We build specialist aircraft and sell them through dealers to firms that map land and inspect lines. These operators need a fixed-wing, twin-boom uncrewed aircraft with a petrol engine and a pusher propeller. It takes off from a paved runway on its own wheels. It must carry changing survey equipment for a whole morning, which battery aircraft of this size can't do.

Two people bring it in a van and put it together beside the runway with hand tools. Dealers replace damaged sections from stock, so sections must fit without drilling or trimming. The aircraft lives outdoors in dry weather, in sun and dust, with petrol splashed on it during filling.

The operator may fly with the full payload, with a light one, or with none on a ferry flight. The aircraft must balance in every case and stay balanced as the tank empties. If control power fails, the engine must stop by itself.

| Item | Target or limit |
|---|---|
| Yearly volume | 100 aircraft |
| Payload | 0 to 10 kg, in a case 156 wide, 210 long, 140 mm high |
| Endurance with 10 kg | 3 hours at up to 100 km/h |
| Lift-off speed, fully loaded | 75 km/h at most |
| Mass without payload and petrol | 16 kg |
| Span | 5.2 m at most |
| Longest section in the van | 2.0 m |
| Flight load, fully loaded | 3.8 g |
| Any mass added for balance | held at 3.8 g in flight and 9 g forward in a crash |
| Touchdown, fully loaded | 1.5 m/s sink, propeller clear of the runway |

---

**What the aircraft weighs, and what that asks of the wing**

I allow a tank of about 8 litres, or 5.9 kg, for the three hours and a reserve. My estimate for this build is 18.6 kg dry, above the 16 kg asked. I therefore size everything on 18.6 + 10 + 5.9 = 34.5 kg, a weight of 338 N. At 3.8 g the wing lifts 1,290 N.

A chord of 410 mm, tapering to 226 mm over the outer panels, gives 1.59 m² at a span of 4.72 m. With a lift coefficient of 1.3 the stall comes at √(2 × 338 / (1.225 × 1.59 × 1.3)) = 16.3 m/s. Lift-off at 1.1 times that is 65 km/h.

**A wing that fits the van**

Two half-wings would each be 2.36 m long, over the 2.0 m limit. Three sections work: a 1.23 m centre carrying pod and booms, and two outer panels of 1.75 m.

Each outer panel slides onto a carbon tube. It carries about 440 N of lift at 0.77 m from the joint, or 340 N m. A 35 x 32 mm tube has a section modulus of 1,268 mm³ and sees 270 MPa. A 25 mm tube with the same wall would see 550 MPa, which leaves no useful factor on rolled carbon tube. A second tube of 12 mm stops the panel from turning. Two over-centre latches hold it on, and the panel's connector mates as it slides home.

**Balance from empty to full**

The engine and tail pull the balance aft. The mean chord is 352 mm, and the balance must lie 116 to 144 mm behind the leading edge.

I could put the payload at the balance point and the tank ahead of it. With the tank 335 mm ahead of the leading edge, burning 5.9 kg would move the balance by 5.9 × 465 / 34.5 = 80 mm, nearly a quarter of the chord. So the tank stands under the wing, its middle 174 mm behind the leading edge, and a full burn moves the balance by 7 to 10 mm. The payload goes ahead, at one of four stations 78 mm apart, between two screwed stops and under straps.

This leaves the ferry flight. Empty, the balance lies an estimated 265 mm aft. The batteries are already in the nose. Ballast there must supply 18.6 × 121 / 788 = 2.9 kg, and more with petrol aboard. Steel plates of 125 g stand on the nose tray and are clamped to the 6 mm nose former by two M6 bolts. The bolts hold up to 28 plates, 3.5 kg; the loading table asks for 26 with no payload. By estimate the table keeps the balance at 122 to 142 mm for every payload, with the tank full or empty. In a crash the stack presses forward on the former with 3.5 × 9 × 9.81 = 309 N, instead of pulling on the bolts.

**Keeping the tail out of the propeller's wash**

The propeller is 584 mm across on a thrust line 415 mm above the ground, so its disc reaches from 123 to 707 mm. A stabiliser between the booms, at 485 mm, would lie in that band. I set it on top of the fins at 824 mm. The fins lean inward by 11 degrees, which shortens it.

At 100 km/h a hard-working stabiliser gives 0.32 m² × 473 Pa × 0.8 = 121 N. Half of that, 1.04 m behind the wing's socket, puts about 70 MPa into a 30 x 27 mm carbon boom. Booms plug into aluminium sockets and take one cross screw at each end. Keyed connectors in the ends carry the tail's leads.

**Power and cooling**

Taking drag as a tenth of weight and a propeller efficiency of 0.6, 100 km/h needs 1.6 kW at the shaft. At 0.8 kg/kWh, three hours burn 3.8 kg. I choose a bought 61 cc opposed twin of 5 kW; the rest of its power gives about 6 m/s of climb. Its own ball bearings carry the propeller.

The cylinders sit inside a cowl, so a scoop feeds them. A baffle with a shroud round each cylinder forces the air between the fins. Aluminium shields stand between the silencers and the 9 mm plywood firewall.

**Servos against air and ground**

One standard servo, 2 N m at stall and 0.7 N m rated, drives each surface, the nose leg and the throttle. It is sealed and brushless; an open, brushed one would take in dust and could spark beside the petrol hoses. At stall it may draw 2.5 A, which its 2.6 A fuse carries at room temperature. A resettable fuse holds less in a pod warmed by the sun, so its rating has to be worked out for that heat before release. It costs more, and the eight together add about 0.14 kg.

- Aileron: 0.068 m² at a mean pressure of 473 Pa gives 32 N at 23 mm, or 0.74 N m. The horn is about 29 mm long against an arm of 22 mm, so the servo gives 0.9 N m rated and 2.6 N m at stall.
- Elevator half: about 0.4 N m by the same sum, against 0.66 N m rated.
- Steering at a standstill: 90 N on the nose wheel × 0.8 × 20 mm of trail = 1.4 N m, within the 2 N m stall.

**Landing without touching the propeller**

The main gear is one bent bow of 7075 plate, 8 mm thick, which is also the spring. A coil-sprung leg on each side would add sliding joints and a second load path into the belly.

With the wing carrying the weight, touchdown brings ½ × 34.5 × 1.5² = 39 J. The bow gives an estimated 13 to 24 N/mm a side, depending on how firmly the belly clamps it, so the wheels rise 54 to 40 mm with up to 960 N each. Beside the belly plate, 245 mm from the wheel, the bow sees 960 × 245 / (54 × 8² / 6) = 410 MPa in bending. The axles stand 81 mm behind the belly plate's middle, and the twist from this raises it to about 430 MPa, against a yield near 500. Under the belly the bolt holes leave only 43 mm of the bow's 54 mm width; the stress at their edges must be calculated before the bow is released. The propeller's tip starts 123 mm up. A nose-up attitude of 8 degrees takes 38 mm more, leaving 31 to 45 mm before the tyres squash.

The nose leg has 26 mm of sprung travel and turns in a block on the front former.

**Skins, frames and shapes at 100 a year**

Carbon sandwich would be lighter, but each aircraft has 22 shells, and every one would need lay-up and cure. I form them from ASA, which stands sunlight, over raised tools. That asks for 2 degrees of draft and rounded outside edges. Wing and tail skins are only 0.5 mm thick, so rigid foam is poured into each closed panel to stop them buckling. Carbon caps and tubes carry the wing's bending and share its torque.

Ribs, spars and formers are laser-cut plywood, slotted so that they locate each other. Bare plywood soaks up petrol, so the pod's pieces from the wing former back to the firewall need two coats of two-part polyurethane varnish before bonding, with their glue faces and the wing's two dowel holes masked. The model still has them bare. Varnish in those holes would take up most of the dowels' 0.2 mm of play. The cowl, tips, fin caps and boom saddles are hollow double-curved shapes, sintered in nylon without tools. Aluminium and steel fittings are turned, milled, or cut and bent. The tank is rotationally moulded polyethylene.

**Leads, petrol and the engine stop**

Two flight batteries feed a 6 V regulator and a board with a resettable fuse for each servo. The ignition has its own 5.2 Ah battery, enough for 6.5 hours at 0.8 A. Its current passes an optical relay that opens when control power fails. Filler and vent valves sit above a full tank's petrol, so neither can siphon. Petrol attacks ASA where the paint is chipped, so bonded nylon splash plates of 110 x 100 mm, 1.2 mm thick, cover it at both valves, on the pod's side and on the wing's underside.

**Order of assembly and service**

The pod's frame is bonded together with throttle servo and rod inside, then closed between the shells. Gear, engine and tank follow; the tank slides in through the hatch and the wing former. At the runway the centre wing's two dowels enter the wing former and two M6 bolts hold its rear, then come booms, tail and outer panels. A belly cover opens the bay of hoses, filter and throttle servo. Changing ballast means lifting out the flight batteries.

**Check against the brief**

| Target | Verdict |
|---|---|
| 100 a year | Not shown yet; 22 shells each make 2,200 formings a year, and the hours for these, for foam and for bonding have to be worked out |
| Payload case, 0 to 10 kg | Size met, 156 x 140 mm through an opening 185 mm wide and under a tray with 146 mm free; balance to be confirmed by weighing each aircraft |
| 3 hours at 100 km/h | To be tested; 3.8 of 5.9 kg of petrol by estimate |
| Lift-off 75 km/h | To be tested; 65 km/h by estimate |
| 16 kg dry | Missed; about 18.6 kg, or 21.9 kg with the ballast of a ferry flight |
| Span 5.2 m | Met, 4.72 m |
| Section 2.0 m | Met, 1.75 m |
| 3.8 g | To be tested |
| Ballast at 3.8 and 9 g | To be tested |
| Touchdown 1.5 m/s | To be tested |
| Hand tools, no drilling | Hand tools met, with latches and screws only; the fit of exchanged sections is to be tested |
| Engine stop | To be tested before each first flight |
| Sun, dust, petrol splashes | Not met yet; the servos are sealed, but petrol that runs past the splash plates attacks ASA where the paint is chipped, and the pod's plywood is still bare |

The extra mass is the price of formed skins. Does the buyer accept 18.6 kg, or should the skins become sandwich, of carbon on wing and tail and of glass round the pod's radio receiver, with lay-up and cure for each and a saving still to be worked out? With neither payload nor ballast the aircraft stands on its wheels but must not fly. A placard with the loading table therefore sits inside the hatch, and the crew must weigh the nose wheel on a scale before each flight; the right reading for each payload and petrol level has to be worked out. The 26 plates of a ferry flight leave room for only two more if paint and leads shift the balance. The wing former is thin above its connector hole: an estimated 33 MPa at the hole's edge, of about 40, with a factor of 1.5 on the load. It should be loaded first in the strength test.

Petrol spilt at a valve can run off the lower edge of its splash plate onto the ASA below. A filling test has to show how far the plates must reach.

Still missing from the model that follows:

- The nose wheel's readings for the placard, and the splash plates' final reach: no release without them.
- The servo fuses' rating for a warm pod, and the stress at the gear bow's bolt holes: no release without them.
- Varnish on the plywood from the wing former to the firewall.
- Skins: release waits for the buyer's answer on mass.

design.py (build123d, millimetres) builds the pieces and their assembly, and ends with product, the parts list, where each made piece names the folder of its shop programs. Its other words: bodies: what moves as one, the first standing still; joins: how the copies of a body hold; joints: a tree, each at 0 in the pose drawn; stops: copies that meet at the end of a range; loops: pins that close a linkage; rolls: how it runs on the floor; springs: their two ends; cables: drawn only; order: each copy with the way it comes from, and how far; show: about six seconds of the product at work; along: threaded on before the wire is fixed; yearly: how many are made in a year; spec: the ratings, loads, sizes and flows of such a product; drives: what moves each axis; tools: tool points with their payload; balances: it walks, flies, swims or balances. Part 1 of 5:

FILE: design.py
"""4720: a twin-boom pusher UAV with its petrol package.

x runs along the right wing, y toward the nose, z up; the wing's leading edge is at y = 0.
"""
import math
from bisect import bisect
from dataclasses import dataclass
from functools import cache
from itertools import accumulate

from build123d import *


# ---------------------------------------------------------------- laminates and joints
POD_WALL, WING_WALL, TAIL_WALL, FLAP_WALL, FLAP_SKIN = 1.1, 0.5, 0.5, 0.7, 0.6
FOAM_GAP, FOAM_WAY_D, WELL_D, WELL_DEPTH = 0.1, 12, 102, 25   # the foam's bond line, and what it leaves free for leads and servos
PRINT_WALL = 1.2
PLY_THIN, PLY, PLY_THICK, FIREWALL_T = 1.5, 3, 6, 9
BOND = 0.15          # glue line
SEAM = 0.09          # each shell ends so far short of its parting plane
PLAY = 0.2           # in slots and round tabs
M2_HOLE, M3_HOLE = 2.4, 3.4
KEY_W, KEY_H, PLUG_FLANGE = 5, 1.5, 1.5   # of the round connectors
DRAFT = 2
WING_EDGE_R, POD_EDGE_R = 2.8, 5   # outside edges of the formed skins
SKIRT = 5            # a forming tool runs so far past the parting

# ---------------------------------------------------------------- heights
WING_Z, POD_Z, BELLY_Z, BOOM_Z, THRUST_Z = 510, 390, 258, 485, 415

# ---------------------------------------------------------------- wing
# A flank in shares of the chord: two nose handles, the crest handle, where it turns straight, and its slope there
WING_UPPER = ((0.002, 0.045), (0.14, 0.125), 0.40, 0.70, 0.21)
WING_LOWER = ((0.001, 0.02), (0.035, 0.035), 0.12, 0.26, 0.035)
TAIL_FLANK = ((0.001, 0.022), (0.055, 0.055), 0.16, 0.30, 0.07)
EDGE_SHARE = 0.004   # half the trailing edge
CHORD, TIP_CHORD, WING_SWEEP = 410, 226, 89
CENTRE_HALF, PANEL_SPAN, ROOT_GAP = 615, 1707, 0.5
WING_TIP_ROWS = ((0, 0, 226), (13, 2, 197), (24, 7, 168), (32, 19, 122), (36, 35, 78), (38, 58, 30))   # out, nose set back, chord
WING_TIP_ROOM = ((-1, 0, 226), (12, 3, 196), (21, 8, 168), (27, 20, 126))
NOTCH_HALF, NOTCH_DEPTH, NOTCH_PLAY = 114, 60, 0.7
PANEL_HALF, PANEL_FRONT, PANEL_REAR, PANEL_GAP = 114, -97, -322, 0.8
PANEL_SCREW_X, PANEL_SCREW_Y, PANEL_PROUD = 66, -299, 0.3
PANEL_RIB, PANEL_RIB_YS, LEDGE_W = (2, 9), range(-130, -285, -22), 44   # under the panel
WING_BOLT_X, WING_BOLT_Y, BOLT_SEAT, BOLT_BOSS_D = 73, -375, 4, 14
LATCH_YS, LATCH_SCREWS, LATCH_BASE, LATCH_BLOCK = (-65, -360), (13, 27), 1.2, (28, 18)
# Inside the wing
SPAR_SHARE, TAIL_SPAR_SHARE = 0.28, 0.25
CENTRE_CAP, OUTER_CAP, STAB_CAP = (20, 2), (12, 2), (6, 1)
MAIN_TUBE_AT, MAIN_TUBE_D, MAIN_TUBE_BORE, MAIN_SLEEVE_D, MAIN_SLEEVE_L = (-145, 15), 35, 32, 37, 330
REAR_TUBE_AT, REAR_TUBE_D, REAR_TUBE_BORE, REAR_SLEEVE_D, REAR_SLEEVE_L = (-258, 11), 12, 10, 14, 168
SLEEVE_END, SLEEVE_PLAY = 1.5, 0.2
TORQUE_TUBE_D, TORQUE_TUBE_BORE, TORQUE_TUBE_L, TORQUE_SHARE = 25, 24, 1400, 0.17
LOOM_Y, LOOM_Z, WEB_WAYS = -206, 13, ((-16, 0, 16), 31, 10)   # the looms pass the spar above the centre tube: x, z, d
LOOM_D, CENTRE_FOAM_XS, WING_FOAM_XS = 14, (-200, 200), (1100, 1550)   # where the foam passes the spars
# D-sub 7W2, shell size A: panel cut-out, flange, and the distance between the flanges of a mated pair
DSUB_CUT, DSUB_FLANGE, DSUB_MATED = (28.8, 11.4), (39.1, 12.5, 1), 6.5
DSUB_PLATE, DSUB_BACK = (52, 24), 12
FIXING_RIB_X, FIXING_RIB_END, BAY_RIB_X, SLEEVE_RIB_X, BOOM_RIB_XS, DOUBLER_END = 84, -385, 119.5, 292, (539, 571), -178
KEEL_YS, KEEL_WALL, KEEL_PINS, KEEL_PIN_D = (-226, -365), 3, ((-236, 20), (-318, 9)), 6
WING_RIB_XS = (163, 323, 697, 1398, PANEL_SPAN - PLY / 2)
DOWEL_X, DOWEL_Z, DOWEL_D, DOWEL_L, DOWEL_PLATE_Y, DOWEL_PLATE_SEAT = 60, 6, 8, 70, -67, 12
WING_PLUG_D, WING_PLUG_Z, BOOM_PLUG_D, TAIL_PLUG_D, TAIL_PLUG_L = 22, 14, 16, 12, 8
LIGHT_AT, LIGHT_D = (1660, -190), 12

# ---------------------------------------------------------------- booms and tail
BOOM_X, BOOM_D, BOOM_BORE, BOOM_PLAY = 555, 30, 27, 0.2
SLEEVE_D, SLEEVE_END_Y, SOCKET_D, WING_SOCKET_L = 34, -485, 33, 176
COLLAR_D, COLLAR_L, FIN_SOCKET_Y, FIN_SOCKET_L = 38, 18, -1275, 136
END_HEAD, END_SPIGOT, END_SCREW, END_RECESS = 26, 36, 18, 23   # the boom's end fitting
SOCKET_NOTCH = (-6, 5)   # across a socket's end, off its middle: x, width
STAB_Y, STAB_CHORD, STAB_HALF = -1440, 320, 488
FIN_Y, FIN_CHORD, FIN_SWEEP = -1290, 325, 150
FIN_HEIGHT, FIN_CANT, FIN_SKIN_TOP = 345, 11, 315
FIN_ROOT_R, FIN_FLANGE, FIN_LAND = 19.5, 8, 16
FIN_ROOT_ROWS = ((6.8, 19.5), (-60, 19.5), (-125, 19.5), (-170, 17.5), (-230, 12.5), (-290, 6.5), (-329, 2.5))   # y, radius
FIN_CAP_ROWS = ((0, 0, 320), (8, 2, 300), (14, 10, 250), (18, 26, 170), (20, 48, 100), (21, 72, 40))
FIN_CAP_ROOM = ((2.5, 1, 310), (7, 4, 292), (12, 12, 245), (15.5, 28, 170))
STAB_BOLT_YS, TAIL_LOOM_SHARE, FIN_LOOM_SHARE = (-56, -166), 0.35, 0.42
FOOT_RINGS, FOOT_TOP, CAP_LAP, CAP_CHEEKS, CHEEK_T = ((-14, -28), (-76, -121)), 62, 10, 35, 2   # what grips the fin's spar at both ends
STAB_Z = BOOM_Z + FIN_HEIGHT * math.cos(math.radians(FIN_CANT))

# ---------------------------------------------------------------- control surfaces and their linkage
HINGE_DEPTH, HINGE_GAP, HINGE_D, HINGE_L, HINGE_HOLE = 3.5, 2, 4, 22, 4.2
HINGE_BLOCK, HINGE_BLOCK_TOP = (12, 15, 7.2), 2.8
FLAP_BEVEL, FLAP_DRAFT, FLAP_END_GAP, FLAP_SPAR_Y = 36, 8, 1.5, -8
SERVO_L, SERVO_W, SERVO_H, SERVO_SHAFT = 40.3, 20.2, 37.2, 10.1    # standard servo case
SERVO_LUGS, SERVO_PITCH, SERVO_LUG_Z, SERVO_LUG_T = 54, (10, 48), -10, 2.5
SERVO_MID = SERVO_L / 2 - SERVO_SHAFT
ARM_R, ARM_TOP, ARM_T, BALL_D, BALL_W = 22, 6.5, 4, 6, 7
LINK_L, THROTTLE_LINK_L, ROD_START = 80, 200, 9
BALL_Z = ARM_TOP + BALL_W / 2
COVER_D, COVER_HOLE, COVER_SCREW_R, COVER_AT = 88, 89, 39.5, (-21, LINK_L + SERVO_MID)
FRAME_D, FRAME_BORE, FRAME_T, FRAME_BOSS = 100, 69, 2, (6, 9)
SERVO_PLUG, SERVO_PLUG_Y = (28, 8, 4), 41
SHAFT_Z = PRINT_WALL + 0.1 + SERVO_W / 2
HORN_T, HORN_ROOT, HORN_EAR = 2, (-17, -37), 4.5

# ---------------------------------------------------------------- pod
# y, half width, height and depth from the widest line, fullness above and below
POD_ROWS = ((765, 7, 6, 6, 2, 2), (757, 22, 18, 18, 2, 2), (740, 43, 35, 36, 2, 2.1), (708, 68, 59, 62, 2.1, 2.2), (675, 87, 78, 83, 2.1, 2.4),
            (640, 101, 95, 100, 2.2, 2.6), (590, 114, 115, 118, 2.2, 2.8), (540, 123, 131, 128, 2.3, 3.1), (460, 130, 148, 135, 2.4, 3.6),
            (380, 131, 156, 136, 2.4, 4), (150, 131, 158, 136, 2.5, 4), (0, 127, 155, 136, 2.9, 4), (-60, 126, 151, 136, 3, 4),
            (-260, 122, 150, 136, 4, 4), (-303, 120, 150, 135.5, 4.4, 4), (-410, 117, 150, 92, 5, 4))
POD_END = POD_ROWS[-1][0]
POD_BAYS = (620, 420, 120, -200, POD_END - 24)   # where the lofts meet
HATCH_EDGE = ((0, 712), (32, 698), (58, 666), (80, 618), (98, 550), (111, 460), (115, 380))
HATCH_SIDE_END, HATCH_REAR, HATCH_CORNER, HATCH_GAP = 98, 36, 20, 0.6
RIM_IN, RIM_FOOT, RIM_REAR, RIM_WALL = 11, 50, 26, 1
HATCH_SCREWS = ((89, 560), (109, 185))
SADDLE_GAP = 0.8
# Inside the pod
SADDLE_WINDOWS = ((-182, 160, 200), (-354, 184, 88))   # y, width, length
SEAM_STRIP = (24, 0.4)
SERVICE_WINDOW, SERVICE_COVER, SERVICE_SCREWS = (-354, 120, 78), (158, 91), ((71, -325), (71, -383))
NOSE_FORMER_Y, FRONT_FORMER_Y, BAY_FORMER_Y, WING_FORMER_Y, TANK_FORMER_Y = 666, 513, 228, -53, -298
NOSE_FORMER_REAR = NOSE_FORMER_Y - PLY_THICK / 2
FIREWALL_Y = POD_END + FIREWALL_T / 2
FLOOR_Z, FLOOR_W = 273, 156
TANK_W, TANK_H, TANK_L, TANK_R, TANK_WALL, TANK_FRONT = 182, 205, 240, 24, 1.6, -54   # 8 litres
NECK_BORE, NECK_L = 40, 18
NECK_D = NECK_BORE + 2 * TANK_WALL
STOP_SIZE, STOP_EDGE, STOP_X, STOP_Z = (56, 24), 10, 104, 402   # two screwed stops keep the tank from sliding forward
DECK_Z = FLOOR_Z + PLY
TANK_Z = DECK_Z + TANK_H / 2
STRAP_W, STRAP_T, TANK_STRAP_YS = 25, 1.5, (-110, -215)
WEB_X, WEB_BOTTOM, WING_PLATE_Z, WING_PLATE = 53.5, 326, 486, (190, 50)
TAB_W, WIRE_WAY_Z, WIRE_WAY_D = 24, 370, 14
RAIL_Z, RAIL_IN, TRAY_SIZE, TRAY_Y, TRAY_SCREWS = 424, 92, (204, 160), 140, (97, (115, 205))
BOARD_SIZE, BOARD_T, BOARD_HOLES, BOARD_AT, SPACER_H = (92, 74), 1.6, (84, 66), (-40, 102), 12
# Where each lead is plugged into the board: x, y, height
BOARD_PORTS = {"inlet": (-33, 0, 16), "autopilot": (12, 22, 7), "wing": (7, -16, 10), "steering": (-20, 22, 7), "throttle": (32, -19, 7),
               "ignition in": (38, 9, 7), "ignition out": (38, -9, 7)}
PILOT_SIZE, PILOT_AT, DAMPER_H = (50, 82, 16), (52, 108), 6
REGULATOR_SIZE, REGULATOR_AT, LUG_D, LUG_T = (62, 36, 18), (-50, 184), 9, 2
RECEIVER_SIZE, RECEIVER_AT = (46, 26, 14), (18, 190)
AIRSPEED_SIZE, AIRSPEED_AT = (22, 26, 12), (68, 190)
GNSS_D, GNSS_H, GNSS_AT = 50, 16, (0, -240)
NOSE_TRAY_Z, BATTERY_SIZE, BATTERY_Y = 358, (138, 45, 40), 588   # the two packs lie one on the other
TRIM_SIZE, TRIM_R, TRIM_HOLE, TRIM_BOLT_X, TRIM_BOLT_L = (134, 80, 1.5), 6, 7, 45, 55   # the weights stand on the nose tray, against the nose former
TRIM_Z, TRIM_RATED_KG = NOSE_TRAY_Z + TRIM_SIZE[1] / 2, 3.5
SPARK_BATTERY_SIZE, SPARK_BATTERY_Y = (105, 35, 30), 482
PAYLOAD_SIZE, PAYLOAD_Y, PAYLOAD_R, PAYLOAD_GRAMS = (FLOOR_W, 210, 140), 335, 10, 5000
STATIONS, STATION_PITCH = 4, 78   # where the payload can stand, from PAYLOAD_Y aft
CLEAT_L, CLEAT_LEG, CLEAT_T, CLEAT_BOLT_X = 100, 20, 2, 35
SWITCH_AT, SWITCH_SEAT, PITOT_Y, PITOT_PAD = (45, 575), 0.1, 612, (50, 7)
VALVE_AT, VALVE_D, VALVE_BARB, DRAIN_AT = (-325, 486), 10, (-19, 22), (45, -304)   # filler and vent lie above a full tank's petrol
SPLASH_SIZE, SPLASH_Z, SPLASH_GAP, WING_SPLASH_X = (110, 100), 448, 0.1, 165   # plates that keep spilt petrol off the skins at the valves
PLACARD_SIZE, PLACARD_Y = (120, 80, 0.3), 270   # inside the hatch

# ---------------------------------------------------------------- cowl and engine
# y, half width, height, depth, fullness above and below
CHEEK_Z, SPINE_Z = POD_Z, THRUST_Z
CHEEK_ROWS = ((0, 117, 110, 92, 6, 4), (-50, 117, 92, 88, 5, 4), (-110, 116, 77, 84, 5, 4), (-158, 115, 66, 74, 4.5, 4))
CHEEK_END = (-181, 56, 46, 10, 4.5, 4)
SPINE_ROWS = ((0, 110, 93, 70, 5, 2), (-45, 104, 89, 68, 3.8, 2), (-95, 90, 80, 64, 2.8, 2), (-145, 70, 68, 60, 2.2, 2), (-189.5, 57.5, 57.5, 57.5, 2, 2))
COWL_Y, COWL_MOUTH, COWL_WALL = POD_END - 0.5, 100, 1.4
COWL_SCREW_Y, COWL_SCREW_ZS, COWL_PAD_X, COWL_BLOCK = -7.5, (360, 446), 110, (14, 16, 16)
BAFFLE_Y, BAFFLE_T, BAFFLE_HOLE, BAFFLE_WINDOW = 138, 1, 57, (38, 56)
SCOOP_W, SCOOP_FLOOR, STUB_WAY = 60, ((0, 242), (-45, 246), (-132, 310)), (100, 112)
SHEET_T, SHEET_R, SHIELD_Z, SHIELD_EAR, SHIELD_SCREWS = 0.5, 1, 326, (44, 88, 382), ((50, 376), (82, 376))
SHIELD_EDGE = ((106, 0), (101, -105), (94, -137))
IGNITION_SIZE, IGNITION_AT = (70, 44, 24), (-68, 431)   # on the firewall's rear face
# The engine
STANDOFF_D, STANDOFF_L, STANDOFF_FOOT, MOUNT_HOLES, MOUNT_T = 14, 22, (22, 3), (60, 84), 6
ENGINE_Y = POD_END - STANDOFF_L
ENGINE_L, CRANK_D, HUB_D, HUB_L, HUB_CIRCLE, SPIGOT_D = 172, 17, 44, 24, 29, 10
CYLINDER_YS, CARB_AT, LEVER_X = (-72, -60), (-93, -55), 28.5
CASE_D, BARREL_D, FIN_SIZE, FIN_XS, FIN_T, HEAD_X = 64, 48, 64, range(44, 92, 6), 2, 92
SILENCER_AT, STUB_Y, STUB_D, STUB_L = (66, -62), 18, 16, 100
PROP_D, PROP_PITCH, PROP_HUB, PROP_WASHER_T = 584, 229, (50, 22), 4   # 23 x 9 inch
PROP_BLADE = ((16, 30, 14), (55, 38, 11), (100, 48, 8), (150, 49, 6), (200, 42, 4.5), (250, 30, 3), (280, 19, 2), (PROP_D / 2, 8, 1.2))   # radius, chord, thickness

# ---------------------------------------------------------------- undercarriage
TYRE_D, TYRE_W, RIM_D, HUB_W, HUB_FLANGE = 130, 36, 30, 28, (38, 2)
AXLE_Z, AXLE_D, AXLE_GRIP, AXLE_THREAD, AXLE_HEAD, AXLE_WASHER = TYRE_D / 2, 8, 48, 13, (14, 5), 1.6
BEARING_D, BEARING_W, BEARING_RING, SPACER_D, SPACER_L = 16, 5, 10.6, 10.5, 6   # bearing 688
MAIN_GEAR_Y, BOW_T, BOW_W, BOW_TIP_W, BOW_FLAT, BOW_R, BOW_ANGLE, BOW_EAR = -264, 8, 54, 24, 76, 64, 35, 24
BOW_SWEEP, GEAR_BOLTS = 81, (84, 36)
GEAR_PLATE, GEAR_PLATE_T, GEAR_PLATE_TIP = (124, 78), 12, 24
NOSE_Y, NOSE_TRAIL, NOSE_TRAVEL = 532, 20, 26
FORK_T, FORK_W, FORK_R, FORK_TOP, FORK_HOLE = 4, 30, 5, 142, 12
PISTON_D, PISTON_L, PIN_D, PIN_Z = 14, 101, 4, 218
SPRING_D, SPRING_WIRE, SPRING_L, SPRING_FREE, SPRING_COILS = 23, 3.2, 68, 73, 8.5
STRUT_D, STRUT_BORE_L, STRUT_HOLLOW, JOURNAL_D, STRUT_THREAD, STRUT_DRILL = 22, 62, 67, 12, 12, 16
STRUT_WASHER = (15, 5.3, 1.2)   # ISO 7093
BLOCK_SIZE, BLOCK_HOLES, BLOCK_FLANGE, BLOCK_BOSS = (42, 28, 80), (30, 62), 12, 22   # the nose leg's bearing block
BUSH_D, BUSH_L, BUSH_FLANGE = 16, 12, (20, 2)
TILLER_D, TILLER_T, TILLER_FLAT = 24, 10, 5
STRUT_Z = FORK_TOP + SPRING_L
STEER_Z = NOSE_TRAY_Z - SERVO_LUG_Z + BALL_Z
TILLER_Z = STEER_Z - BALL_W / 2 - TILLER_T
STRUT_TOP = TILLER_Z + TILLER_T + 0.1
BLOCK_Z = TILLER_Z - 0.1 - BUSH_FLANGE[1] - BLOCK_SIZE[2]

X, Y, Z = Vector(1, 0, 0), Vector(0, 1, 0), Vector(0, 0, 1)
UP = (Align.CENTER, Align.CENTER, Align.MIN)
DOWN = (Align.CENTER, Align.CENTER, Align.MAX)
CUT = Mode.SUBTRACT


def sin(degrees):
    return math.sin(math.radians(degrees))


def cos(degrees):
    return math.cos(math.radians(degrees))


def tan(degrees):
    return math.tan(math.radians(degrees))


# ================================================================ placing
def frame(origin, z=Z, x=None):
    """A place with its z along z, and its x as near to x as that allows."""
    z = Vector(z).normalized()
    x = Vector(x) if x is not None else X if abs(z.X) < 0.7 else Y
    return Plane(Vector(origin), x_dir=x - z * x.dot(z), z_dir=z).location


def point(place, x=0, y=0, z=0):
    return (place * Pos(x, y, z)).position


def way(place, x=0, y=0, z=0):
    return point(place, x, y, z) - place.position


def across(v):
    return Vector(-v.X, v.Y, v.Z)


def twin(place, own="X"):
    """The place on the other side of the aircraft, for a piece that is symmetric (or mirrored) along its own X, Y or Z."""
    return frame(across(place.position), across(way(place, z=-1 if own == "Z" else 1)), across(way(place, x=-1 if own == "X" else 1)))


def both(places, own="X"):
    return [p for place in (places if isinstance(places, list) else [places]) for p in (place, twin(place, own))]


def grid(dx, dy):
    return [(i * dx / 2, j * dy / 2) for i in (-1, 1) for j in (-1, 1)]


def convex(planes, inset=0, size=4000):
    """What lies behind all the planes, each moved back by inset."""
    solid = Solid.make_box(size, size, size, Plane((-size / 2,) * 3))
    for plane in planes:
        solid = solid.split(plane.offset(-inset), keep=Keep.BOTTOM)
    return solid


def facing(origin, normal):
    return Plane(frame(origin, normal))


def drill(place, d, depth, start=0):
    """A hole's room, from start above the place down along its z."""
    return Solid.make_cylinder(d / 2, depth + start, Plane(place * Pos(0, 0, -depth)))


def bore(a, b, d):
    """A round room from one point to another."""
    run = Vector(b) - Vector(a)
    return drill(frame(b, run), d, run.length)


def cuboid(low, high):
    """A square room between two corners."""
    return Solid.make_box(*(Vector(high) - Vector(low)), Plane(Vector(low)))


def keyed(d):
    """The hole for a round connector, whose key points along X."""
    with BuildSketch() as s:
        Circle(d / 2)
        Rectangle(d / 2 + KEY_H, KEY_W, align=(Align.MIN, Align.CENTER))
    return s.sketch.face()


def mirrored(part):
    with BuildPart() as p:
        add(part.mirror(Plane.YZ))
    return p.part


# ================================================================ aerofoils
def flank_point(flank, chord, t, inset=0):
    """A flank's curved nose at t from 0 to 1, as (distance aft, height)."""
    first, second, crest, straight, slope = flank
    handles = [(0, 0), first, second, *((s, EDGE_SHARE + slope * (1 - s)) for s in (crest, straight))]
    while len(handles) > 2:
        handles = [(a[0] + t * (b[0] - a[0]), a[1] + t * (b[1] - a[1])) for a, b in zip(handles, handles[1:])]
    (s0, h0), (s1, h1) = handles
    run = math.hypot(s1 - s0, h1 - h0)
    return chord * (s0 + t * (s1 - s0)) + inset * (h1 - h0) / run, chord * (h0 + t * (h1 - h0)) - inset * (s1 - s0) / run


def flank_height(flank, chord, aft, inset=0):
    s, h = flank_point(flank, chord, 1, inset)
    if aft >= s:
        return h - flank[4] * (aft - s)
    low, high = 0, 1
    for _ in range(32):
        t = (low + high) / 2
        low, high = (t, high) if flank_point(flank, chord, t, inset)[0] < aft else (low, t)
    return flank_point(flank, chord, low, inset)[1]


def flank_curve(flank, chord, inset, put, nose=None):
    """The nose as a spline; put turns (aft, height) into a point. nose: where it starts, if it meets another flank there."""
    at = lambda t: put(*flank_point(flank, chord, t, inset))
    steps = [k / 10 for k in range(11)]
    ways = [(at(t + 0.0001) - at(t - 0.0001)) * 5000 for t in (0, 1)]
    return Edge.make_spline([nose or at(0), *map(at, steps[1:])], ways, parameters=steps, scale=False)


@dataclass(frozen=True)
class Panel:
    """A lifting surface in its own frame: X along the span, Y forward, side 1 toward +Z."""
    root: float
    tip: float
    span: float
    sweep: float
    upper: tuple
    lower: tuple
    wall: float

    def chord(self, x):
        return self.root + (self.tip - self.root) * x / self.span

    def y(self, x, share=0):
        return -self.sweep * x / self.span - share * self.chord(x)

    def flank(self, side):
        return self.upper if side > 0 else self.lower

    def z(self, side, x, y, inset=0):
        return side * flank_height(self.flank(side), self.chord(x), self.y(x) - y, inset)

    def mid(self, x, y):
        return (self.z(1, x, y) + self.z(-1, x, y)) / 2

    def inside(self, x, share):
        """Midway between the skins."""
        return Vector(x, self.y(x, share), self.mid(x, self.y(x, share)))

    def on(self, side, x, y, inset=0):
        """A place on the skin, its z pointing out."""
        at = lambda dx, dy: Vector(x + dx, y + dy, self.z(side, x + dx, y + dy))
        normal = (at(1, 0) - at(-1, 0)).cross(at(0, 1) - at(0, -1)) * side
        return frame(at(0, 0), normal) * Pos(0, 0, -inset)

    def half(self, side, x0, x1, inset=0, skirt=SKIRT):
        """One half as a solid, with drafted skirts past the parting plane."""
        wires = []
        for x in (x0, x1):
            chord, flank = self.chord(x), self.flank(side)
            put = lambda aft, h: Vector(x, self.y(x) - aft, side * h)
            curve = flank_curve(flank, chord, inset, put)
            nose, end = flank_point(flank, chord, 0, inset), chord - inset
            corners = [put(end, flank_height(flank, chord, end, inset)), put(end + skirt * tan(3 * DRAFT), -skirt), put(nose[0] - skirt * tan(DRAFT), -skirt)]
            wires.append(Wire([curve, *Wire.make_polygon([curve @ 1, *corners, curve @ 0], close=False).edges()]))
        return Solid.make_loft(wires, ruled=True)

    def outline(self, chord, inset, put, end=None):
        """A whole section, cut square at end, or where an inner one gets too thin."""
        curves = [flank_curve(self.flank(s), chord, inset, lambda aft, h: put(aft, s * h), put(inset, 0)) for s in (1, -1)]
        thin = max((2 * inset + 2 - 2 * EDGE_SHARE * chord) / (self.upper[4] + self.lower[4]), 4) if inset > 0 else 0
        end = min(end or chord, chord - thin)
        tail = [put(end, s * flank_height(self.flank(s), chord, end, inset)) for s in (1, -1)]
        return Wire([curves[0], *Wire.make_polygon([curves[0] @ 1, *tail, curves[1] @ 1], close=False).edges(), curves[1]])

    def whole(self, x0, x1, inset=0):
        return Solid.make_loft([self.outline(self.chord(x), inset, lambda aft, h: Vector(x, self.y(x) - aft, h)) for x in (x0, x1)], ruled=True)

    def tip_body(self, rows, x, inset=0):
        """A rounded end that grows from the section at x."""
        return Solid.make_loft([self.outline(chord, inset, lambda aft, h: Vector(x + out, self.y(x) - back - aft, h)) for out, back, chord in rows])


CENTRE = Panel(CHORD, CHORD, CENTRE_HALF, 0, WING_UPPER, WING_LOWER, WING_WALL)
OUTER = Panel(CHORD, TIP_CHORD, PANEL_SPAN, WING_SWEEP, WING_UPPER, WING_LOWER, WING_WALL)
STAB = Panel(STAB_CHORD, STAB_CHORD, STAB_HALF, 0, TAIL_FLANK, TAIL_FLANK, TAIL_WALL)
FIN = Panel(FIN_CHORD, FIN_CHORD, FIN_HEIGHT, FIN_SWEEP, TAIL_FLANK, TAIL_FLANK, TAIL_WALL)
CENTRE_AT = Pos(0, 0, WING_Z)
OUTER_AT = Pos(CENTRE_HALF, 0, WING_Z)                                   # the right panel
STAB_AT = Pos(0, STAB_Y, STAB_Z)
FIN_AT = Pos(-BOOM_X, FIN_Y, BOOM_Z) * Rot(0, FIN_CANT - 90, 0)          # the left fin; side 1 is its outer face
POD_AT = Pos(0, 0, POD_Z)
CENTRE_END = CENTRE_HALF - ROOT_GAP


@dataclass(frozen=True)
class Flap:
    """A control surface, hinged just under the face of side 1 and driven from the other face."""
    panel: Panel
    share: float        # of the chord, at the hinge
    start: float        # its inner end
    end: tuple          # its outer end at the hinge and at the trailing edge, and that end's draft
    hinges: tuple
    link: float         # where its horn stands
    throw: float

    def axis_point(self, x):
        return self.panel.on(1, x, self.panel.y(x, self.share), HINGE_DEPTH).position

    @property
    def axis(self):
        return (self.axis_point(self.end[0]) - self.axis_point(self.start)).normalized()

    def level(self, x):
        """On the hinge line, with y along the chord plane."""
        return frame(self.axis_point(x), self.axis.cross(Z.cross(self.axis)), self.axis)

    def flank_plane(self, side):
        return Plane(self.panel.on(side, self.link, self.panel.y(self.link, 0.9)))

    def at(self, x=None):
        """On the hinge line, with y along the flat face: the flap's own frame, at its inner end."""
        return frame(self.axis_point(self.start if x is None else x), self.flank_plane(1).z_dir, self.axis)

    def module(self):
        """The servo cover's outer face, under the hinge line and in the plane of the linkage."""
        under = self.flank_plane(-1)
        lean = under.z_dir.dot(self.axis)
        place = frame(self.axis_point(self.link), self.axis * lean - under.z_dir, self.axis)
        depth = under.to_local_coords(point(place, *COVER_AT)).Z
        return place * Pos(0, 0, depth + self.panel.wall + 0.1 + abs(lean) * FRAME_D / 2 - PRINT_WALL)

    def recess(self, side, inset=0):
        """What the flap takes out of one half of its panel."""
        place = self.level(self.start)
        walls = [(point(place, y=HINGE_GAP), way(place, 0, cos(DRAFT), -sin(DRAFT)))]
        if self.start > FLAP_END_GAP:
            walls.append((point(place, x=-FLAP_END_GAP, z=-place.position.Z), way(place, -cos(DRAFT), 0, -sin(DRAFT))))
        turn = lambda v: Vector(v.X, v.Y, side * v.Z)
        return convex([facing(turn(o), turn(n)) for o, n in walls], -inset)

    def faces(self):
        """The planes round the flap's shell, in its own frame: belly, bevel, trailing edge, both ends."""
        own = self.at().inverse()
        edge = lambda x: point(own, x, self.panel.y(x, 1), EDGE_SHARE * self.panel.chord(x))
        wall = lambda a, b, draft: facing(a, (b - a).cross(Z).normalized() * cos(draft) - Z * sin(draft))
        corner = point(own, *self.axis_point(self.end[0])) + Z * HINGE_DEPTH
        return [Plane(own * self.flank_plane(-1).location), facing((0, -HINGE_GAP, 0), (0, cos(FLAP_BEVEL), -sin(FLAP_BEVEL))),
                wall(edge(self.start), edge(self.end[1]), FLAP_DRAFT), wall(edge(self.end[1]), corner, self.end[2]),
                facing((0, 0, HINGE_DEPTH), (-cos(FLAP_DRAFT), 0, -sin(FLAP_DRAFT)))]

    def depth(self, x, y, inset):
        """The z of belly or bevel in the flap's own frame."""
        planes = [face.offset(-inset) for face in self.faces()[:2]]
        return max(p.origin.Z - (p.z_dir.X * (x - p.origin.X) + p.z_dir.Y * (y - p.origin.Y)) / p.z_dir.Z for p in planes)

    def stations(self):
        return [(self.axis_point(x) - self.axis_point(self.start)).length for x in self.hinges]


AILERON = Flap(OUTER, 0.758, 705, (1731, PANEL_SPAN, 30), (745, 980, 1220, 1460, 1670), 900, 20)
ELEVATOR = Flap(STAB, 0.765, 0.8, (476, 440, FLAP_DRAFT), (40, 245, 430), 205, 20)
RUDDER = Flap(FIN, 0.77, 60, (FIN_HEIGHT, FIN_HEIGHT, FLAP_DRAFT), (88, 285), 125, 25)
FLAP_RIM = HINGE_DEPTH - FLAP_SKIN - BOND


# ================================================================ rounded bodies
def eased(rows, y):
    """The row at y, on curves that pass through the given rows and never overshoot them."""
    steps = [b[0] - a[0] for a, b in zip(rows, rows[1:])]
    rates = [[(v - u) / h for u, v in zip(a, b)] for a, b, h in zip(rows, rows[1:], steps)]
    slopes = [rates[0], *([2 * p * q / (p + q) if p * q > 0 else 0 for p, q in zip(a, b)] for a, b in zip(rates, rates[1:])), rates[-1]]
    k = min(max(bisect([-r[0] for r in rows], -y) - 1, 0), len(steps) - 1)
    t, h = (y - rows[k][0]) / steps[k], steps[k]
    return [(1 + 2 * t) * (1 - t) ** 2 * a + t * (1 - t) ** 2 * h * p + t * t * (3 - 2 * t) * b + t * t * (t - 1) * h * q
            for a, b, p, q in zip(rows[k], rows[k + 1], slopes[k], slopes[k + 1])]


def girth(rows, y, side, inset):
    """Half width, height and fullness of one half of a body at y, inset inside its skin."""
    row, fore, aft = eased(rows, y), eased(rows, y + 0.5), eased(rows, y - 0.5)
    size = lambda i: row[i] - inset * math.hypot(1, fore[i] - aft[i])
    return (size(1), size(2), row[4]) if side > 0 else (size(1), size(3), row[5])


def arch_point(half, high, n, turn, draft):
    rise = abs(sin(turn)) ** (2 / n) if 0 < turn < 180 else 0
    return (half - tan(draft) * high * rise) * math.copysign(abs(cos(turn)) ** (2 / n), cos(turn)), high * rise


def arch(half, high, n, put, draft=0):
    """Half a superellipse as a spline; put turns (across, height) into a point."""
    fine = [put(*arch_point(half, high, n, k / 4, draft)) for k in range(721)]
    run = [0, *accumulate((b - a).length for a, b in zip(fine, fine[1:]))]
    spots = [(bisect(run, s := run[-1] * k / 16) - 1, s) for k in range(1, 16)]
    points = [fine[0], *(fine[i] + (fine[i + 1] - fine[i]) * ((s - run[i]) / (run[i + 1] - run[i])) for i, s in spots), fine[-1]]
    ways = [(put(-sin(draft), s * cos(draft)) - put(0, 0)) * (run[-1] / 16) for s in (1, -1)]
    return Edge.make_spline(points, ways, parameters=list(range(17)), scale=False)


def half_hull(rows, stations, side, inset, skirt, draft):
    """One half of a body along Y, with drafted skirts past the parting plane."""
    wires = []
    for y in stations:
        half, high, n = girth(rows, y, side, inset)
        put = lambda u, h: Vector(u, y, side * h)
        curve, foot = arch(half, high, n, put, draft), half + skirt * tan(DRAFT)
        wires.append(Wire([curve, *Wire.make_polygon([curve @ 1, put(-foot, -skirt), put(foot, -skirt), curve @ 0], close=False).edges()]))
    return Solid.make_loft(wires)


def hull(rows, z=0, inset=0, ruled=False):
    """A whole body along Y through rows, with its widest line at z."""
    ring = lambda y, half, high, low, above, below: Wire([arch(half - inset, h - inset, n, lambda u, v: Vector(s * u, y, z + s * v)) for s, h, n in ((1, high, above), (-1, low, below))])
    return Solid.make_loft([ring(*row) for row in rows], ruled)


@cache
def pod_half(side, inset=0, skirt=SKIRT):
    ends = (POD_ROWS[0][0] - inset, *POD_BAYS)
    bays = [[a + (b - a) * sin(7.5 * k) ** 2 for k in range(13)] for a, b in zip(ends, ends[1:])]
    first, *others = (half_hull(POD_ROWS, stations, side, inset, skirt, DRAFT) for stations in bays)
    return first.fuse(*others).split(facing((0, POD_END - 12 * bool(inset), 0), Y))


def pod_point(side, x, y, inset=0):
    """A place on the pod's skin, in the pod's frame, its z pointing out."""
    def at(x, y):
        shape, low, high = girth(POD_ROWS, y, side, inset), 0, 180
        for _ in range(40):
            turn = (low + high) / 2
            low, high = (turn, high) if arch_point(*shape, turn, DRAFT)[0] > x else (low, turn)
        return Vector(x, y, side * arch_point(*shape, low, DRAFT)[1])
    return frame(at(x, y), (at(x + 0.5, y) - at(x - 0.5, y)).cross(at(x, y + 0.5) - at(x, y - 0.5)) * side, Y)


def pod_width(y, z, inset=POD_WALL + BOND):
    """Half the room inside the pod at y and the height z."""
    half, high, n = girth(POD_ROWS, y, z - POD_Z, inset)
    rise = abs(z - POD_Z) / high
    return (half - tan(DRAFT) * high * rise) * (1 - rise ** n) ** (1 / n)


# ================================================================ skins
def softened(body, radius, side, ends):
    """With its outside edges rounded for the sheet to draw over. ends: where it is open, and stays square."""
    box = body.bounding_box()
    inboard = lambda at: all(end.dot(at) < max(end.dot(box.min), end.dot(box.max)) - 0.1 for end in (*ends, Z * -side))

    def sharp(edge):
        first, second = (face.normal_at(edge @ 0.5) for face in body.faces() if edge in face.edges())
        return first.get_angle(second) > 30 and not edge.is_interior
    return body.fillet(radius, [edge for edge in body.edges() if inboard(edge @ 0.5) and sharp(edge)])


def shell(body, wall, side, holes=()):
    """A formed half: its body less the room inside, down to the seam, less its holes."""
    outside, inside = body(0), body(wall)
    with BuildPart() as p:
        add(outside)
        add(inside, mode=CUT)
        split(bisect_by=Plane.XY.offset(side * SEAM), keep=Keep.TOP if side > 0 else Keep.BOTTOM)
        if holes:
            add([drill(*hole) for hole in holes], mode=CUT)
    return p.part


def reach(inset):
    """How far a body runs past its open ends, and past the parting: the room inside runs further than the skin."""
    return (12, SKIRT) if inset else (0, SKIRT - 2)


def hinge_holes(flap):
    return [(frame(flap.axis_point(x), way(flap.level(x), y=-1)), HINGE_HOLE, 8, 0) for x in flap.hinges]


def cover_hole(flap):
    return flap.module() * Pos(*COVER_AT) * Rot(180, 0, 0), COVER_HOLE, 3, 2


def paired(holes):
    return [(place, *sizes) for first, *sizes in holes for place in both(first)]


def latch_seat(panel, y):
    """On the upper skin at the wing's seam; x points away from the seam."""
    if panel is CENTRE:
        return CENTRE.on(1, CENTRE_HALF, y) * Rot(0, 0, 180)
    return OUTER.on(1, 0, y)


def latch_holes(panel):
    return [(latch_seat(panel, y) * Pos(x, 0, 0), 3.2, 3, 2) for y in LATCH_YS for x in LATCH_SCREWS[:2 if panel is CENTRE else 1]]


def dowel_row(play, plug_play):
    """The holes for the wing's two dowels and the connector between them, as (x, z, d)."""
    return [(-DOWEL_X, DOWEL_Z, DOWEL_D + play), (0, WING_PLUG_Z, WING_PLUG_D + plug_play), (DOWEL_X, DOWEL_Z, DOWEL_D + play)]


def dowel_holes(origin, normal, play):
    return [(frame(origin + Vector(x, 0, z), normal), d, 4, 2) for x, z, d in dowel_row(play, 2 * KEY_H)]


def notch_walls(side, play=0):
    """Round the pod's shoulder, facing out of it. side: the way in which the walls lean apart."""
    lean = -side * sin(DRAFT)
    return [facing((0, play - NOTCH_DEPTH, 0), (0, -cos(DRAFT), lean)), *(facing((s * (NOTCH_HALF - play), 0, 0), (s * cos(DRAFT), 0, lean)) for s in (-1, 1))]


def centre_body(side, inset):
    past, skirt = reach(inset)
    body = CENTRE.half(side, -CENTRE_END - past, CENTRE_END + past, inset, skirt) - convex(notch_walls(side), -inset)
    return softened(body, WING_EDGE_R - inset, side, (-X, X))


def centre_holes(side):
    bolts = [(Pos(WING_BOLT_X, WING_BOLT_Y, CENTRE.z(side, 0, WING_BOLT_Y)) * Rot(90 - 90 * side, 0, 0), BOLT_BOSS_D + 0.5, 4, 3)]
    if side < 0:
        return paired(bolts)
    return paired(bolts + latch_holes(CENTRE)) + dowel_holes(Vector(0, -NOTCH_DEPTH, 0), Y, 1)


def window(x, y, width, length, radius):
    with BuildSketch() as s:
        with Locations((x, y)):
            RectangleRounded(width, length, radius)
    return s.sketch.face()


KEEL_W = BOOM_RIB_XS[1] - BOOM_RIB_XS[0] - PLY_THICK - 2 * BOND


def centre_windows(side):
    """The top panel's opening above, the boom saddles' slots below."""
    if side > 0:
        return [window(0, (PANEL_FRONT + PANEL_REAR) / 2, 2 * (PANEL_HALF + PANEL_GAP), PANEL_FRONT - PANEL_REAR + 2 * PANEL_GAP, 2.2)]
    return [window(s * BOOM_X, sum(KEEL_YS) / 2, KEEL_W + 2, KEEL_YS[0] - KEEL_YS[1] + 2, 2.2) for s in (-1, 1)]


def routed(part, windows, z0, z1):
    with BuildPart() as p:
        add(part)
        for face in windows:
            extrude(face.moved(Pos(0, 0, z0)), amount=z1 - z0, dir=Z, mode=CUT)
    return p.part


def make_centre_skin(side):
    return routed(shell(lambda inset: centre_body(side, inset), WING_WALL, side, centre_holes(side)), centre_windows(side), -60, 60)


def top_panel_body(inset):
    past, skirt = reach(inset)
    return CENTRE.half(1, -PANEL_HALF - past, PANEL_HALF + past, inset - PANEL_PROUD, skirt)


def make_top_panel():
    skin = shell(top_panel_body, WING_WALL + PANEL_PROUD, 1, paired([(CENTRE.on(1, PANEL_SCREW_X, PANEL_SCREW_Y), M3_HOLE, 3, 2)]))
    with BuildPart() as p:
        add(skin)
        split(bisect_by=facing((0, PANEL_FRONT, 0), -Y))
        split(bisect_by=facing((0, PANEL_REAR, 0), Y))
        with BuildSketch(*(Plane.YZ.offset(s * PANEL_SCREW_X) for s in (-1, 1))):
            Polygon(*((y, CENTRE.z(1, 0, y) - depth) for depth, s in ((WING_WALL / 2, -1), (PANEL_RIB[1], 1)) for y in PANEL_RIB_YS[::s]), align=None)
        extrude(amount=PANEL_RIB[0] / 2, both=True)
    return p.part


def outer_body(side, inset):
    past, skirt = reach(inset)
    return softened(OUTER.half(side, ROOT_GAP - past, PANEL_SPAN + past, inset, skirt) - AILERON.recess(side, inset), WING_EDGE_R - inset, side, (-X, X))


def outer_holes(side):
    return hinge_holes(AILERON) + latch_holes(OUTER) if side > 0 else [cover_hole(AILERON), (OUTER.on(-1, *LIGHT_AT), LIGHT_D + 0.2, 3, 2)]


@cache
def make_wing_skin(side):
    """Of the right panel."""
    return shell(lambda inset: outer_body(side, inset), WING_WALL, side, outer_holes(side))


def stab_body(side, inset):
    past, skirt = reach(inset)
    return softened(STAB.half(side, -STAB_HALF - past, STAB_HALF + past, inset, skirt) - ELEVATOR.recess(side, inset), WING_EDGE_R - inset, side, (-X, X))


def stab_holes(side):
    return paired(hinge_holes(ELEVATOR) if side > 0 else [cover_hole(ELEVATOR)])


def make_stab_skin(side):
    return shell(lambda inset: stab_body(side, inset), TAIL_WALL, side, stab_holes(side))


def fin_body(side, inset):
    """The blade, and the round root that holds the boom's socket."""
    past, skirt = reach(inset)
    rows = [(y, r, r, r, 2, 2) for y, r in FIN_ROOT_ROWS]
    front, rear = rows[0][0] + past, rows[-1][0] + inset
    root = half_hull(rows, [front + (rear - front) * k / 40 for k in range(41)], side, inset, skirt + 0.5, 0)
    return FIN.half(side, 0.5, FIN_SKIN_TOP + past, inset, skirt) - RUDDER.recess(side, inset) + root


FIN_SCREW_Y = FIN_SOCKET_Y - FIN_Y - FIN_SOCKET_L + PLY_THICK + END_SCREW
FIN_SCREW_AT = frame((0, FIN_SCREW_Y, 0), (sin(FIN_CANT), 0, -cos(FIN_CANT)))   # z is level and points inboard, as at the boom's other end


def fin_holes(side):
    return hinge_holes(RUDDER) if side > 0 else [cover_hole(RUDDER), (FIN_SCREW_AT * Pos(0, 0, FIN_ROOT_R), 9, 4, 2)]


@cache
def make_fin_skin(side):
    """Of the left fin."""
    return shell(lambda inset: fin_body(side, inset), TAIL_WALL, side, fin_holes(side))


# ---------------------------------------------------------------- control surfaces
def flap_body(flap, inset):
    return convex([*flap.faces(), facing((0, 0, FLAP_RIM + (SKIRT if inset else 0)), Z)], inset)


def flap_holes(flap):
    return [(frame((x, 0, 0), Y), HINGE_HOLE, 8, 0) for x in flap.stations()]


def horn_place(flap):
    """In the flap's frame: the horn's x is forward, its y into the flap."""
    return flap.at().inverse() * flap.module() * frame((-(BALL_W + HORN_T) / 2, 0, 0), X, Y)


def horn_slot(flap):
    a, b = (point(horn_place(flap), y) for y in HORN_ROOT)
    with BuildSketch() as s:
        with Locations((a.X, (a.Y + b.Y) / 2)):
            SlotOverall(a.Y - b.Y + 5, HORN_T + 0.3, rotation=90)
    return s.sketch.face()


@cache
def make_flap_shell(flap):
    outside, inside = flap_body(flap, 0), flap_body(flap, FLAP_WALL)
    with BuildPart() as p:
        add(outside)
        add(inside, mode=CUT)
        add([drill(*hole) for hole in flap_holes(flap)], mode=CUT)
    return routed(p.part, [horn_slot(flap)], -30, 0)


def make_flap_skin(flap):
    rim = flap_body(flap, 0).faces().sort_by(Axis.Z)[-1]
    with BuildPart() as p:
        extrude(rim.moved(Pos(0, 0, -FLAP_RIM)), amount=FLAP_SKIN / 2, both=True)
    return p.part


def make_flap_spar(flap):
    stations, top = flap.stations(), FLAP_RIM + 0.05
    ends = stations[0] - 18, stations[-1] + 18
    with BuildPart() as p:
        with BuildSketch():
            Polygon(*((x, max(flap.depth(x, FLAP_SPAR_Y + s * PLY / 2, FLAP_WALL + 0.05) for s in (-1, 1))) for x in ends), *((x, top) for x in ends[::-1]), align=None)
            with Locations(*((x, 5) for x in stations)):
                SlotCenterToCenter(10, HINGE_HOLE, rotation=90, mode=CUT)
        extrude(amount=PLY / 2, both=True)
    return p.part

def make_hinge_block():
    """Takes the whole post of a hinge point, which lies along Y; it is bonded to the spar behind it."""
    with BuildPart() as p:
        with BuildSketch(Plane.XZ):
            with Locations((0, HINGE_BLOCK_TOP)):
                Rectangle(*HINGE_BLOCK[::2], align=(Align.CENTER, Align.MAX))
            Circle(HINGE_HOLE / 2, mode=CUT)
        extrude(amount=-HINGE_BLOCK[1])
    return p.part


def make_horn(flap):
    """Its root passes through the shell and is bonded to the flat skin."""
    own = horn_place(flap).inverse()
    skin = Plane(own * Pos(0, 0, FLAP_RIM + 0.05))
    height = lambda u: skin.origin.Y - (skin.z_dir.X * (u - skin.origin.X) - skin.z_dir.Z * skin.origin.Z) / skin.z_dir.Y
    fore, aft = HORN_ROOT
    eye = (0, SHAFT_Z - ARM_R)
    with BuildPart() as p:
        with BuildSketch():
            with Locations(eye):
                Circle(HORN_EAR)
            Polygon((aft, height(aft)), (aft, -2.5), (-1, eye[1] - HORN_EAR + 0.1), (1.5, eye[1] + HORN_EAR - 0.3), (fore, -1.5), (fore, height(fore)), align=None)
            with Locations(eye):
                Circle(1.55, mode=CUT)
        extrude(amount=HORN_T / 2, both=True)
    return p.part


# ---------------------------------------------------------------- pod
BELLY = BELLY_Z - POD_Z


def saddle_plane():
    """The pod's top under the wing, facing down."""
    return Plane(Pos(0, 0, WING_Z - POD_Z) * CENTRE.on(-1, 0, -CHORD / 2, -SADDLE_GAP))


def pod_body(side, inset):
    body = pod_half(side, inset, reach(inset)[1])
    if side < 0:
        return body.split(Plane.XY.offset(BELLY + inset))
    lift = Pos(0, 0, WING_Z - POD_Z)
    rear, *sides = (Plane(lift * wall.location) for wall in notch_walls(-1, NOTCH_PLAY))
    shoulder = CENTRE.half(1, -130, 130, inset, 60).moved(lift) & convex([*sides, rear], inset)
    step = convex([saddle_plane(), Plane(rear.location * Rot(180, 0, 0))], -inset)
    return softened(body - step + shoulder, POD_EDGE_R - inset, side, (-Y, Y))


def hatch_outline(grow=0):
    half = HATCH_EDGE[-1][0]
    with BuildSketch() as s:
        with BuildLine():
            Spline(*((-x, y) for x, y in HATCH_EDGE[:0:-1]), *HATCH_EDGE, tangents=((0, 1), (0, -1)))
            for side in (-1, 1):
                Line((side * half, HATCH_EDGE[-1][1]), (side * half, HATCH_SIDE_END))
            ThreePointArc((-half, HATCH_SIDE_END), (0, HATCH_REAR), (half, HATCH_SIDE_END))
        make_face()
        fillet(s.vertices().group_by(Axis.Y)[0], HATCH_CORNER)
        if grow:
            offset(amount=grow)
    return s.sketch.face()


def hatch_screw_seats(inset=0):
    return both([pod_point(1, x, y) * Pos(0, 0, -inset) for x, y in HATCH_SCREWS], "Y")


def hatch_holes():
    return [(seat, M3_HOLE, 5, 2) for seat in hatch_screw_seats()]


def pod_windows():
    return [hatch_outline(), *(window(0, y, width, length, 12) for y, width, length in SADDLE_WINDOWS)]


def valve_seats():
    """Under the wing; x points down."""
    seat = pod_point(1, pod_width(*VALVE_AT, 0), VALVE_AT[0])
    return both(frame(seat.position, way(seat, z=1), -Z), "Y")


def service_window():
    return window(0, *SERVICE_WINDOW, 12)


def service_seats(inset=0):
    return both([pod_point(-1, *at) * Pos(0, 0, -inset) for at in SERVICE_SCREWS], "Y")


def switch_seats():
    return both(pod_point(-1, *SWITCH_AT), "Y")


def pod_holes(side):
    if side > 0:
        return dowel_holes(Vector(0, NOTCH_PLAY - NOTCH_DEPTH, WING_Z - POD_Z), -Y, 2) + [(seat, VALVE_D + 0.2, 3, 2) for seat in valve_seats()]
    under = lambda x, y, z=BELLY: frame((x, y, z), -Z)
    return [*((under(x, MAIN_GEAR_Y + y), 5.5, 3, 2) for x, y in grid(*GEAR_BOLTS)), *((seat, 6.2, 3, 2) for seat in switch_seats()),
            *((seat, M3_HOLE, 3, 2) for seat in service_seats()), *paired([(under(*DRAIN_AT), 5, 3, 2)]),
            (under(0, NOSE_Y, pod_point(-1, 0, NOSE_Y).position.Z), STRUT_D + 4, 6, 4), (pod_point(-1, 0, PITOT_Y), 8.2, 3, 2)]


def make_pod_shell(side):
    part = shell(lambda inset: pod_body(side, inset), POD_WALL, side, pod_holes(side))
    return routed(part, pod_windows(), 10, 200) if side > 0 else routed(part, [service_window()], -200, -10)


def make_service_cover():
    """Opens the bay of the hoses, the filter and the throttle servo from below; its slots air and drain that bay"""
    outside, inside = pod_body(-1, -0.1 - PRINT_WALL), pod_body(-1, -0.1)
    y, _, length = SERVICE_WINDOW
    with BuildPart() as p:
        with BuildSketch(Plane.XY.offset(-200)):
            add(window(0, y, *SERVICE_COVER, 14))
            with Locations(*((s * DRAIN_AT[0], y + length / 2 - 16) for s in (-1, 1))):
                SlotOverall(26, 5, rotation=90, mode=CUT)
        extrude(amount=150)
        add(outside, mode=Mode.INTERSECT)
        add(inside, mode=CUT)
        add([drill(seat, M3_HOLE, 3, 4) for seat in service_seats()], mode=CUT)
    return p.part


STRIP_ZS = [POD_Z + s * SEAM_STRIP[0] / 2 for s in (-1, 0, 1)]
STRIP_YS = (NOSE_FORMER_REAR - 2, POD_END + FIREWALL_T + 1)


@cache
def make_seam_strip():
    """The right one, as it is bent into the pod: both shells lap it"""
    stations = [STRIP_YS[0] + (STRIP_YS[1] - STRIP_YS[0]) * k / 50 for k in range(51)]
    flank = lambda y, t: [(pod_width(y, z, POD_WALL + BOND + t), y, z - POD_Z) for z in STRIP_ZS]
    with BuildPart() as p:
        add(Solid.make_loft([Wire.make_polygon(flank(y, 0) + flank(y, SEAM_STRIP[1])[::-1]) for y in stations]))
    return p.part


def canopy(outside, inside, outline):
    """A patch of the pod's top between two insets."""
    outer, inner = pod_half(1, outside, SKIRT - 2), pod_half(1, inside)
    with BuildPart() as p:
        extrude(outline.moved(Pos(0, 0, 10)), amount=200, dir=Z)
        add(outer, mode=Mode.INTERSECT)
        add(inner, mode=CUT)
        add([drill(*hole) for hole in hatch_holes()], mode=CUT)
    return p.part


def make_hatch():
    return canopy(0, POD_WALL, hatch_outline(-HATCH_GAP))


RIM_INSET = POD_WALL + BOND


def make_hatch_rim():
    """A doubler, bonded under the opening's edge; the hatch lies on it"""
    doubler = canopy(RIM_INSET, RIM_INSET + RIM_WALL, window(0, RIM_REAR + 400, 400, 800, 1)).split(Plane.XY.offset(RIM_FOOT))
    return routed(doubler, [hatch_outline(-RIM_IN)], 0, 200)


def make_pitot_pad():
    """Backs the skin at the pitot's mast"""
    seat, inside = pod_point(-1, 0, PITOT_Y), pod_half(-1, RIM_INSET)
    with BuildPart() as p:
        add(drill(seat, PITOT_PAD[0], PITOT_PAD[1], 2))
        add(inside, mode=Mode.INTERSECT)
        add(drill(seat, 8.3, 12, 2), mode=CUT)
    return p.part


def make_placard():
    """Bears the loading table; it is stuck inside the hatch"""
    return canopy(RIM_INSET, RIM_INSET + PLACARD_SIZE[2], window(0, PLACARD_Y, *PLACARD_SIZE[:2], 4))


@cache
def make_splash_plate():
    """The right one. Bonded to the pod's side under a valve's nut, it keeps spilt petrol off the skin"""
    skin = pod_half(1)
    with BuildPart() as p:
        with BuildSketch(Plane.YZ.offset(60)):
            with Locations((VALVE_AT[0], SPLASH_Z - POD_Z)):
                RectangleRounded(*SPLASH_SIZE, 8)
        extrude(amount=80)
        add(skin.moved(Pos(SPLASH_GAP + PRINT_WALL, 0, 0)), mode=Mode.INTERSECT)
        add(skin.moved(Pos(SPLASH_GAP, 0, 0)), mode=CUT)
        add(drill(valve_seats()[0], VALVE_D + 0.2, 3, 5), mode=CUT)
    return p.part


COWL_AT = Pos(0, COWL_Y, THRUST_Z)


def cowl_body(inset):
    past = 2 * bool(inset)
    ends = lambda rows: [(rows[0][0] + past, *rows[0][1:]), *rows[1:-1], (rows[-1][0] + inset, *rows[-1][1:])]
    cheeks = [(CHEEK_ROWS[0][0] + past, *CHEEK_ROWS[0][1:]), *CHEEK_ROWS[1:]]
    closing = [CHEEK_ROWS[-1], (CHEEK_END[0] + 1.1 * inset, *CHEEK_END[1:])]
    if inset:
        cheeks[-1] = closing[0] = (CHEEK_ROWS[-1][0] + inset, *CHEEK_ROWS[-1][1:])
    return hull(cheeks, CHEEK_Z - SPINE_Z, inset) + hull(closing, CHEEK_Z - SPINE_Z, inset, True) + hull(ends(SPINE_ROWS), 0, inset)


def cowl_screw_seats():
    return both([frame((COWL_PAD_X + 2.5, COWL_SCREW_Y, z - THRUST_Z), X) for z in COWL_SCREW_ZS])


def scoop_body(inset):
    """The air's way from the mouth under the firewall into the cowl; its walls rise to the heat shields."""
    floor = [(y + (k == 0) * 2 * inset, z - THRUST_Z + inset * (1, 1.1, 1.3)[k]) for k, (y, z) in enumerate(SCOOP_FLOOR)]
    top = SHIELD_Z - THRUST_Z - 0.3 + 2 * inset
    with BuildPart() as p:
        with BuildSketch(Plane.YZ) as s:
            Polygon((floor[0][0], top), (floor[2][0], top), *floor[::-1], align=None)
            fillet(s.vertices().sort_by_distance((*floor[1], 0))[0], 80 - inset)
        extrude(amount=SCOOP_W / 2 + COWL_WALL - inset, both=True)
    return p.part


def make_cowl():
    """Cheeks over the cylinders and a spine down to the ring round the hub."""
    outside, inside = cowl_body(0), cowl_body(COWL_WALL)
    pads = [drill(seat, 13, 2.5, 8) for seat in cowl_screw_seats()]
    scoop, duct = scoop_body(0), scoop_body(COWL_WALL)
    with BuildPart() as p:
        add(outside)
        add(inside.cut(*pads), mode=CUT)
        add([drill(seat, 7.5, 0, 12) for seat in cowl_screw_seats()], mode=CUT)
        add([drill(seat, M3_HOLE, 4) for seat in cowl_screw_seats()], mode=CUT)
        with BuildSketch(Plane.XZ.offset(150)):        # round the hub, and the cooling air's outlets
            Circle(COWL_MOUTH / 2)
            with Locations((-84, -20), (84, -20)):
                RectangleRounded(34, 56, 12)
        extrude(amount=60, mode=CUT)
        with BuildSketch(Plane.XY.offset(SHIELD_Z - THRUST_Z + 4)):   # open under the heat shields, well clear of the exhaust stubs
            RectangleRounded(2 * STUB_WAY[0], 2 * STUB_WAY[1], 20)
            Rectangle(SCOOP_W + COWL_WALL, 400, mode=CUT)
        extrude(amount=-40, mode=CUT)
        add(scoop)
        add(duct, mode=CUT)
    return p.part


BAFFLE_AT = COWL_AT * frame((0, -BAFFLE_Y, 0), -Y, X)


def make_cowl_baffle():
    """Shuts the cowl behind the cylinders, but for a window at each shroud; notched to pass the screw pads and the scoop"""
    rear = Plane.XZ.offset(BAFFLE_Y + BAFFLE_T)
    room = rear.to_local_coords((cowl_body(COWL_WALL + 0.05) & Face.make_rect(400, 400, rear)).face())
    with BuildPart() as p:
        with BuildSketch():
            add(room)
            Circle(BAFFLE_HOLE / 2, mode=CUT)
            with Locations((-SHROUD_X, 0), (SHROUD_X, 0)):
                RectangleRounded(*BAFFLE_WINDOW, 6, mode=CUT)
            with Locations(*((s * (COWL_PAD_X + 9), z - THRUST_Z) for s in (-1, 1) for z in COWL_SCREW_ZS)):
                RectangleRounded(20, 15, 2, mode=CUT)
            with Locations(*((s * (SCOOP_W + COWL_WALL) / 2, SHIELD_Z - THRUST_Z) for s in (-1, 1))):
                Rectangle(COWL_WALL + 1, 30, align=(Align.CENTER, Align.MAX), mode=CUT)
        extrude(amount=BAFFLE_T)
    return p.part


SHROUD_X, SHROUD_IN = (FIN_XS[0] + FIN_XS[-1] + FIN_T) / 2, (FIN_XS[-1] + FIN_T - FIN_XS[0] + 3, FIN_SIZE + 3)


def shroud_walls(y):
    """For the cylinder at y, as (turn, half the floor that way, length, height): top and bottom reach to the exhaust port, the sides to the barrel."""
    middle = ENGINE_Y + y - COWL_Y + BAFFLE_Y - 0.1
    return [(turn, SHROUD_IN[k] / 2, SHROUD_IN[1 - k] - 2 * SHEET_R - 1, round(middle - (BARREL_D / 2 + 1.5, 17)[k])) for turn, k in ((0, 0), (180, 0), (90, 1), (270, 1))]
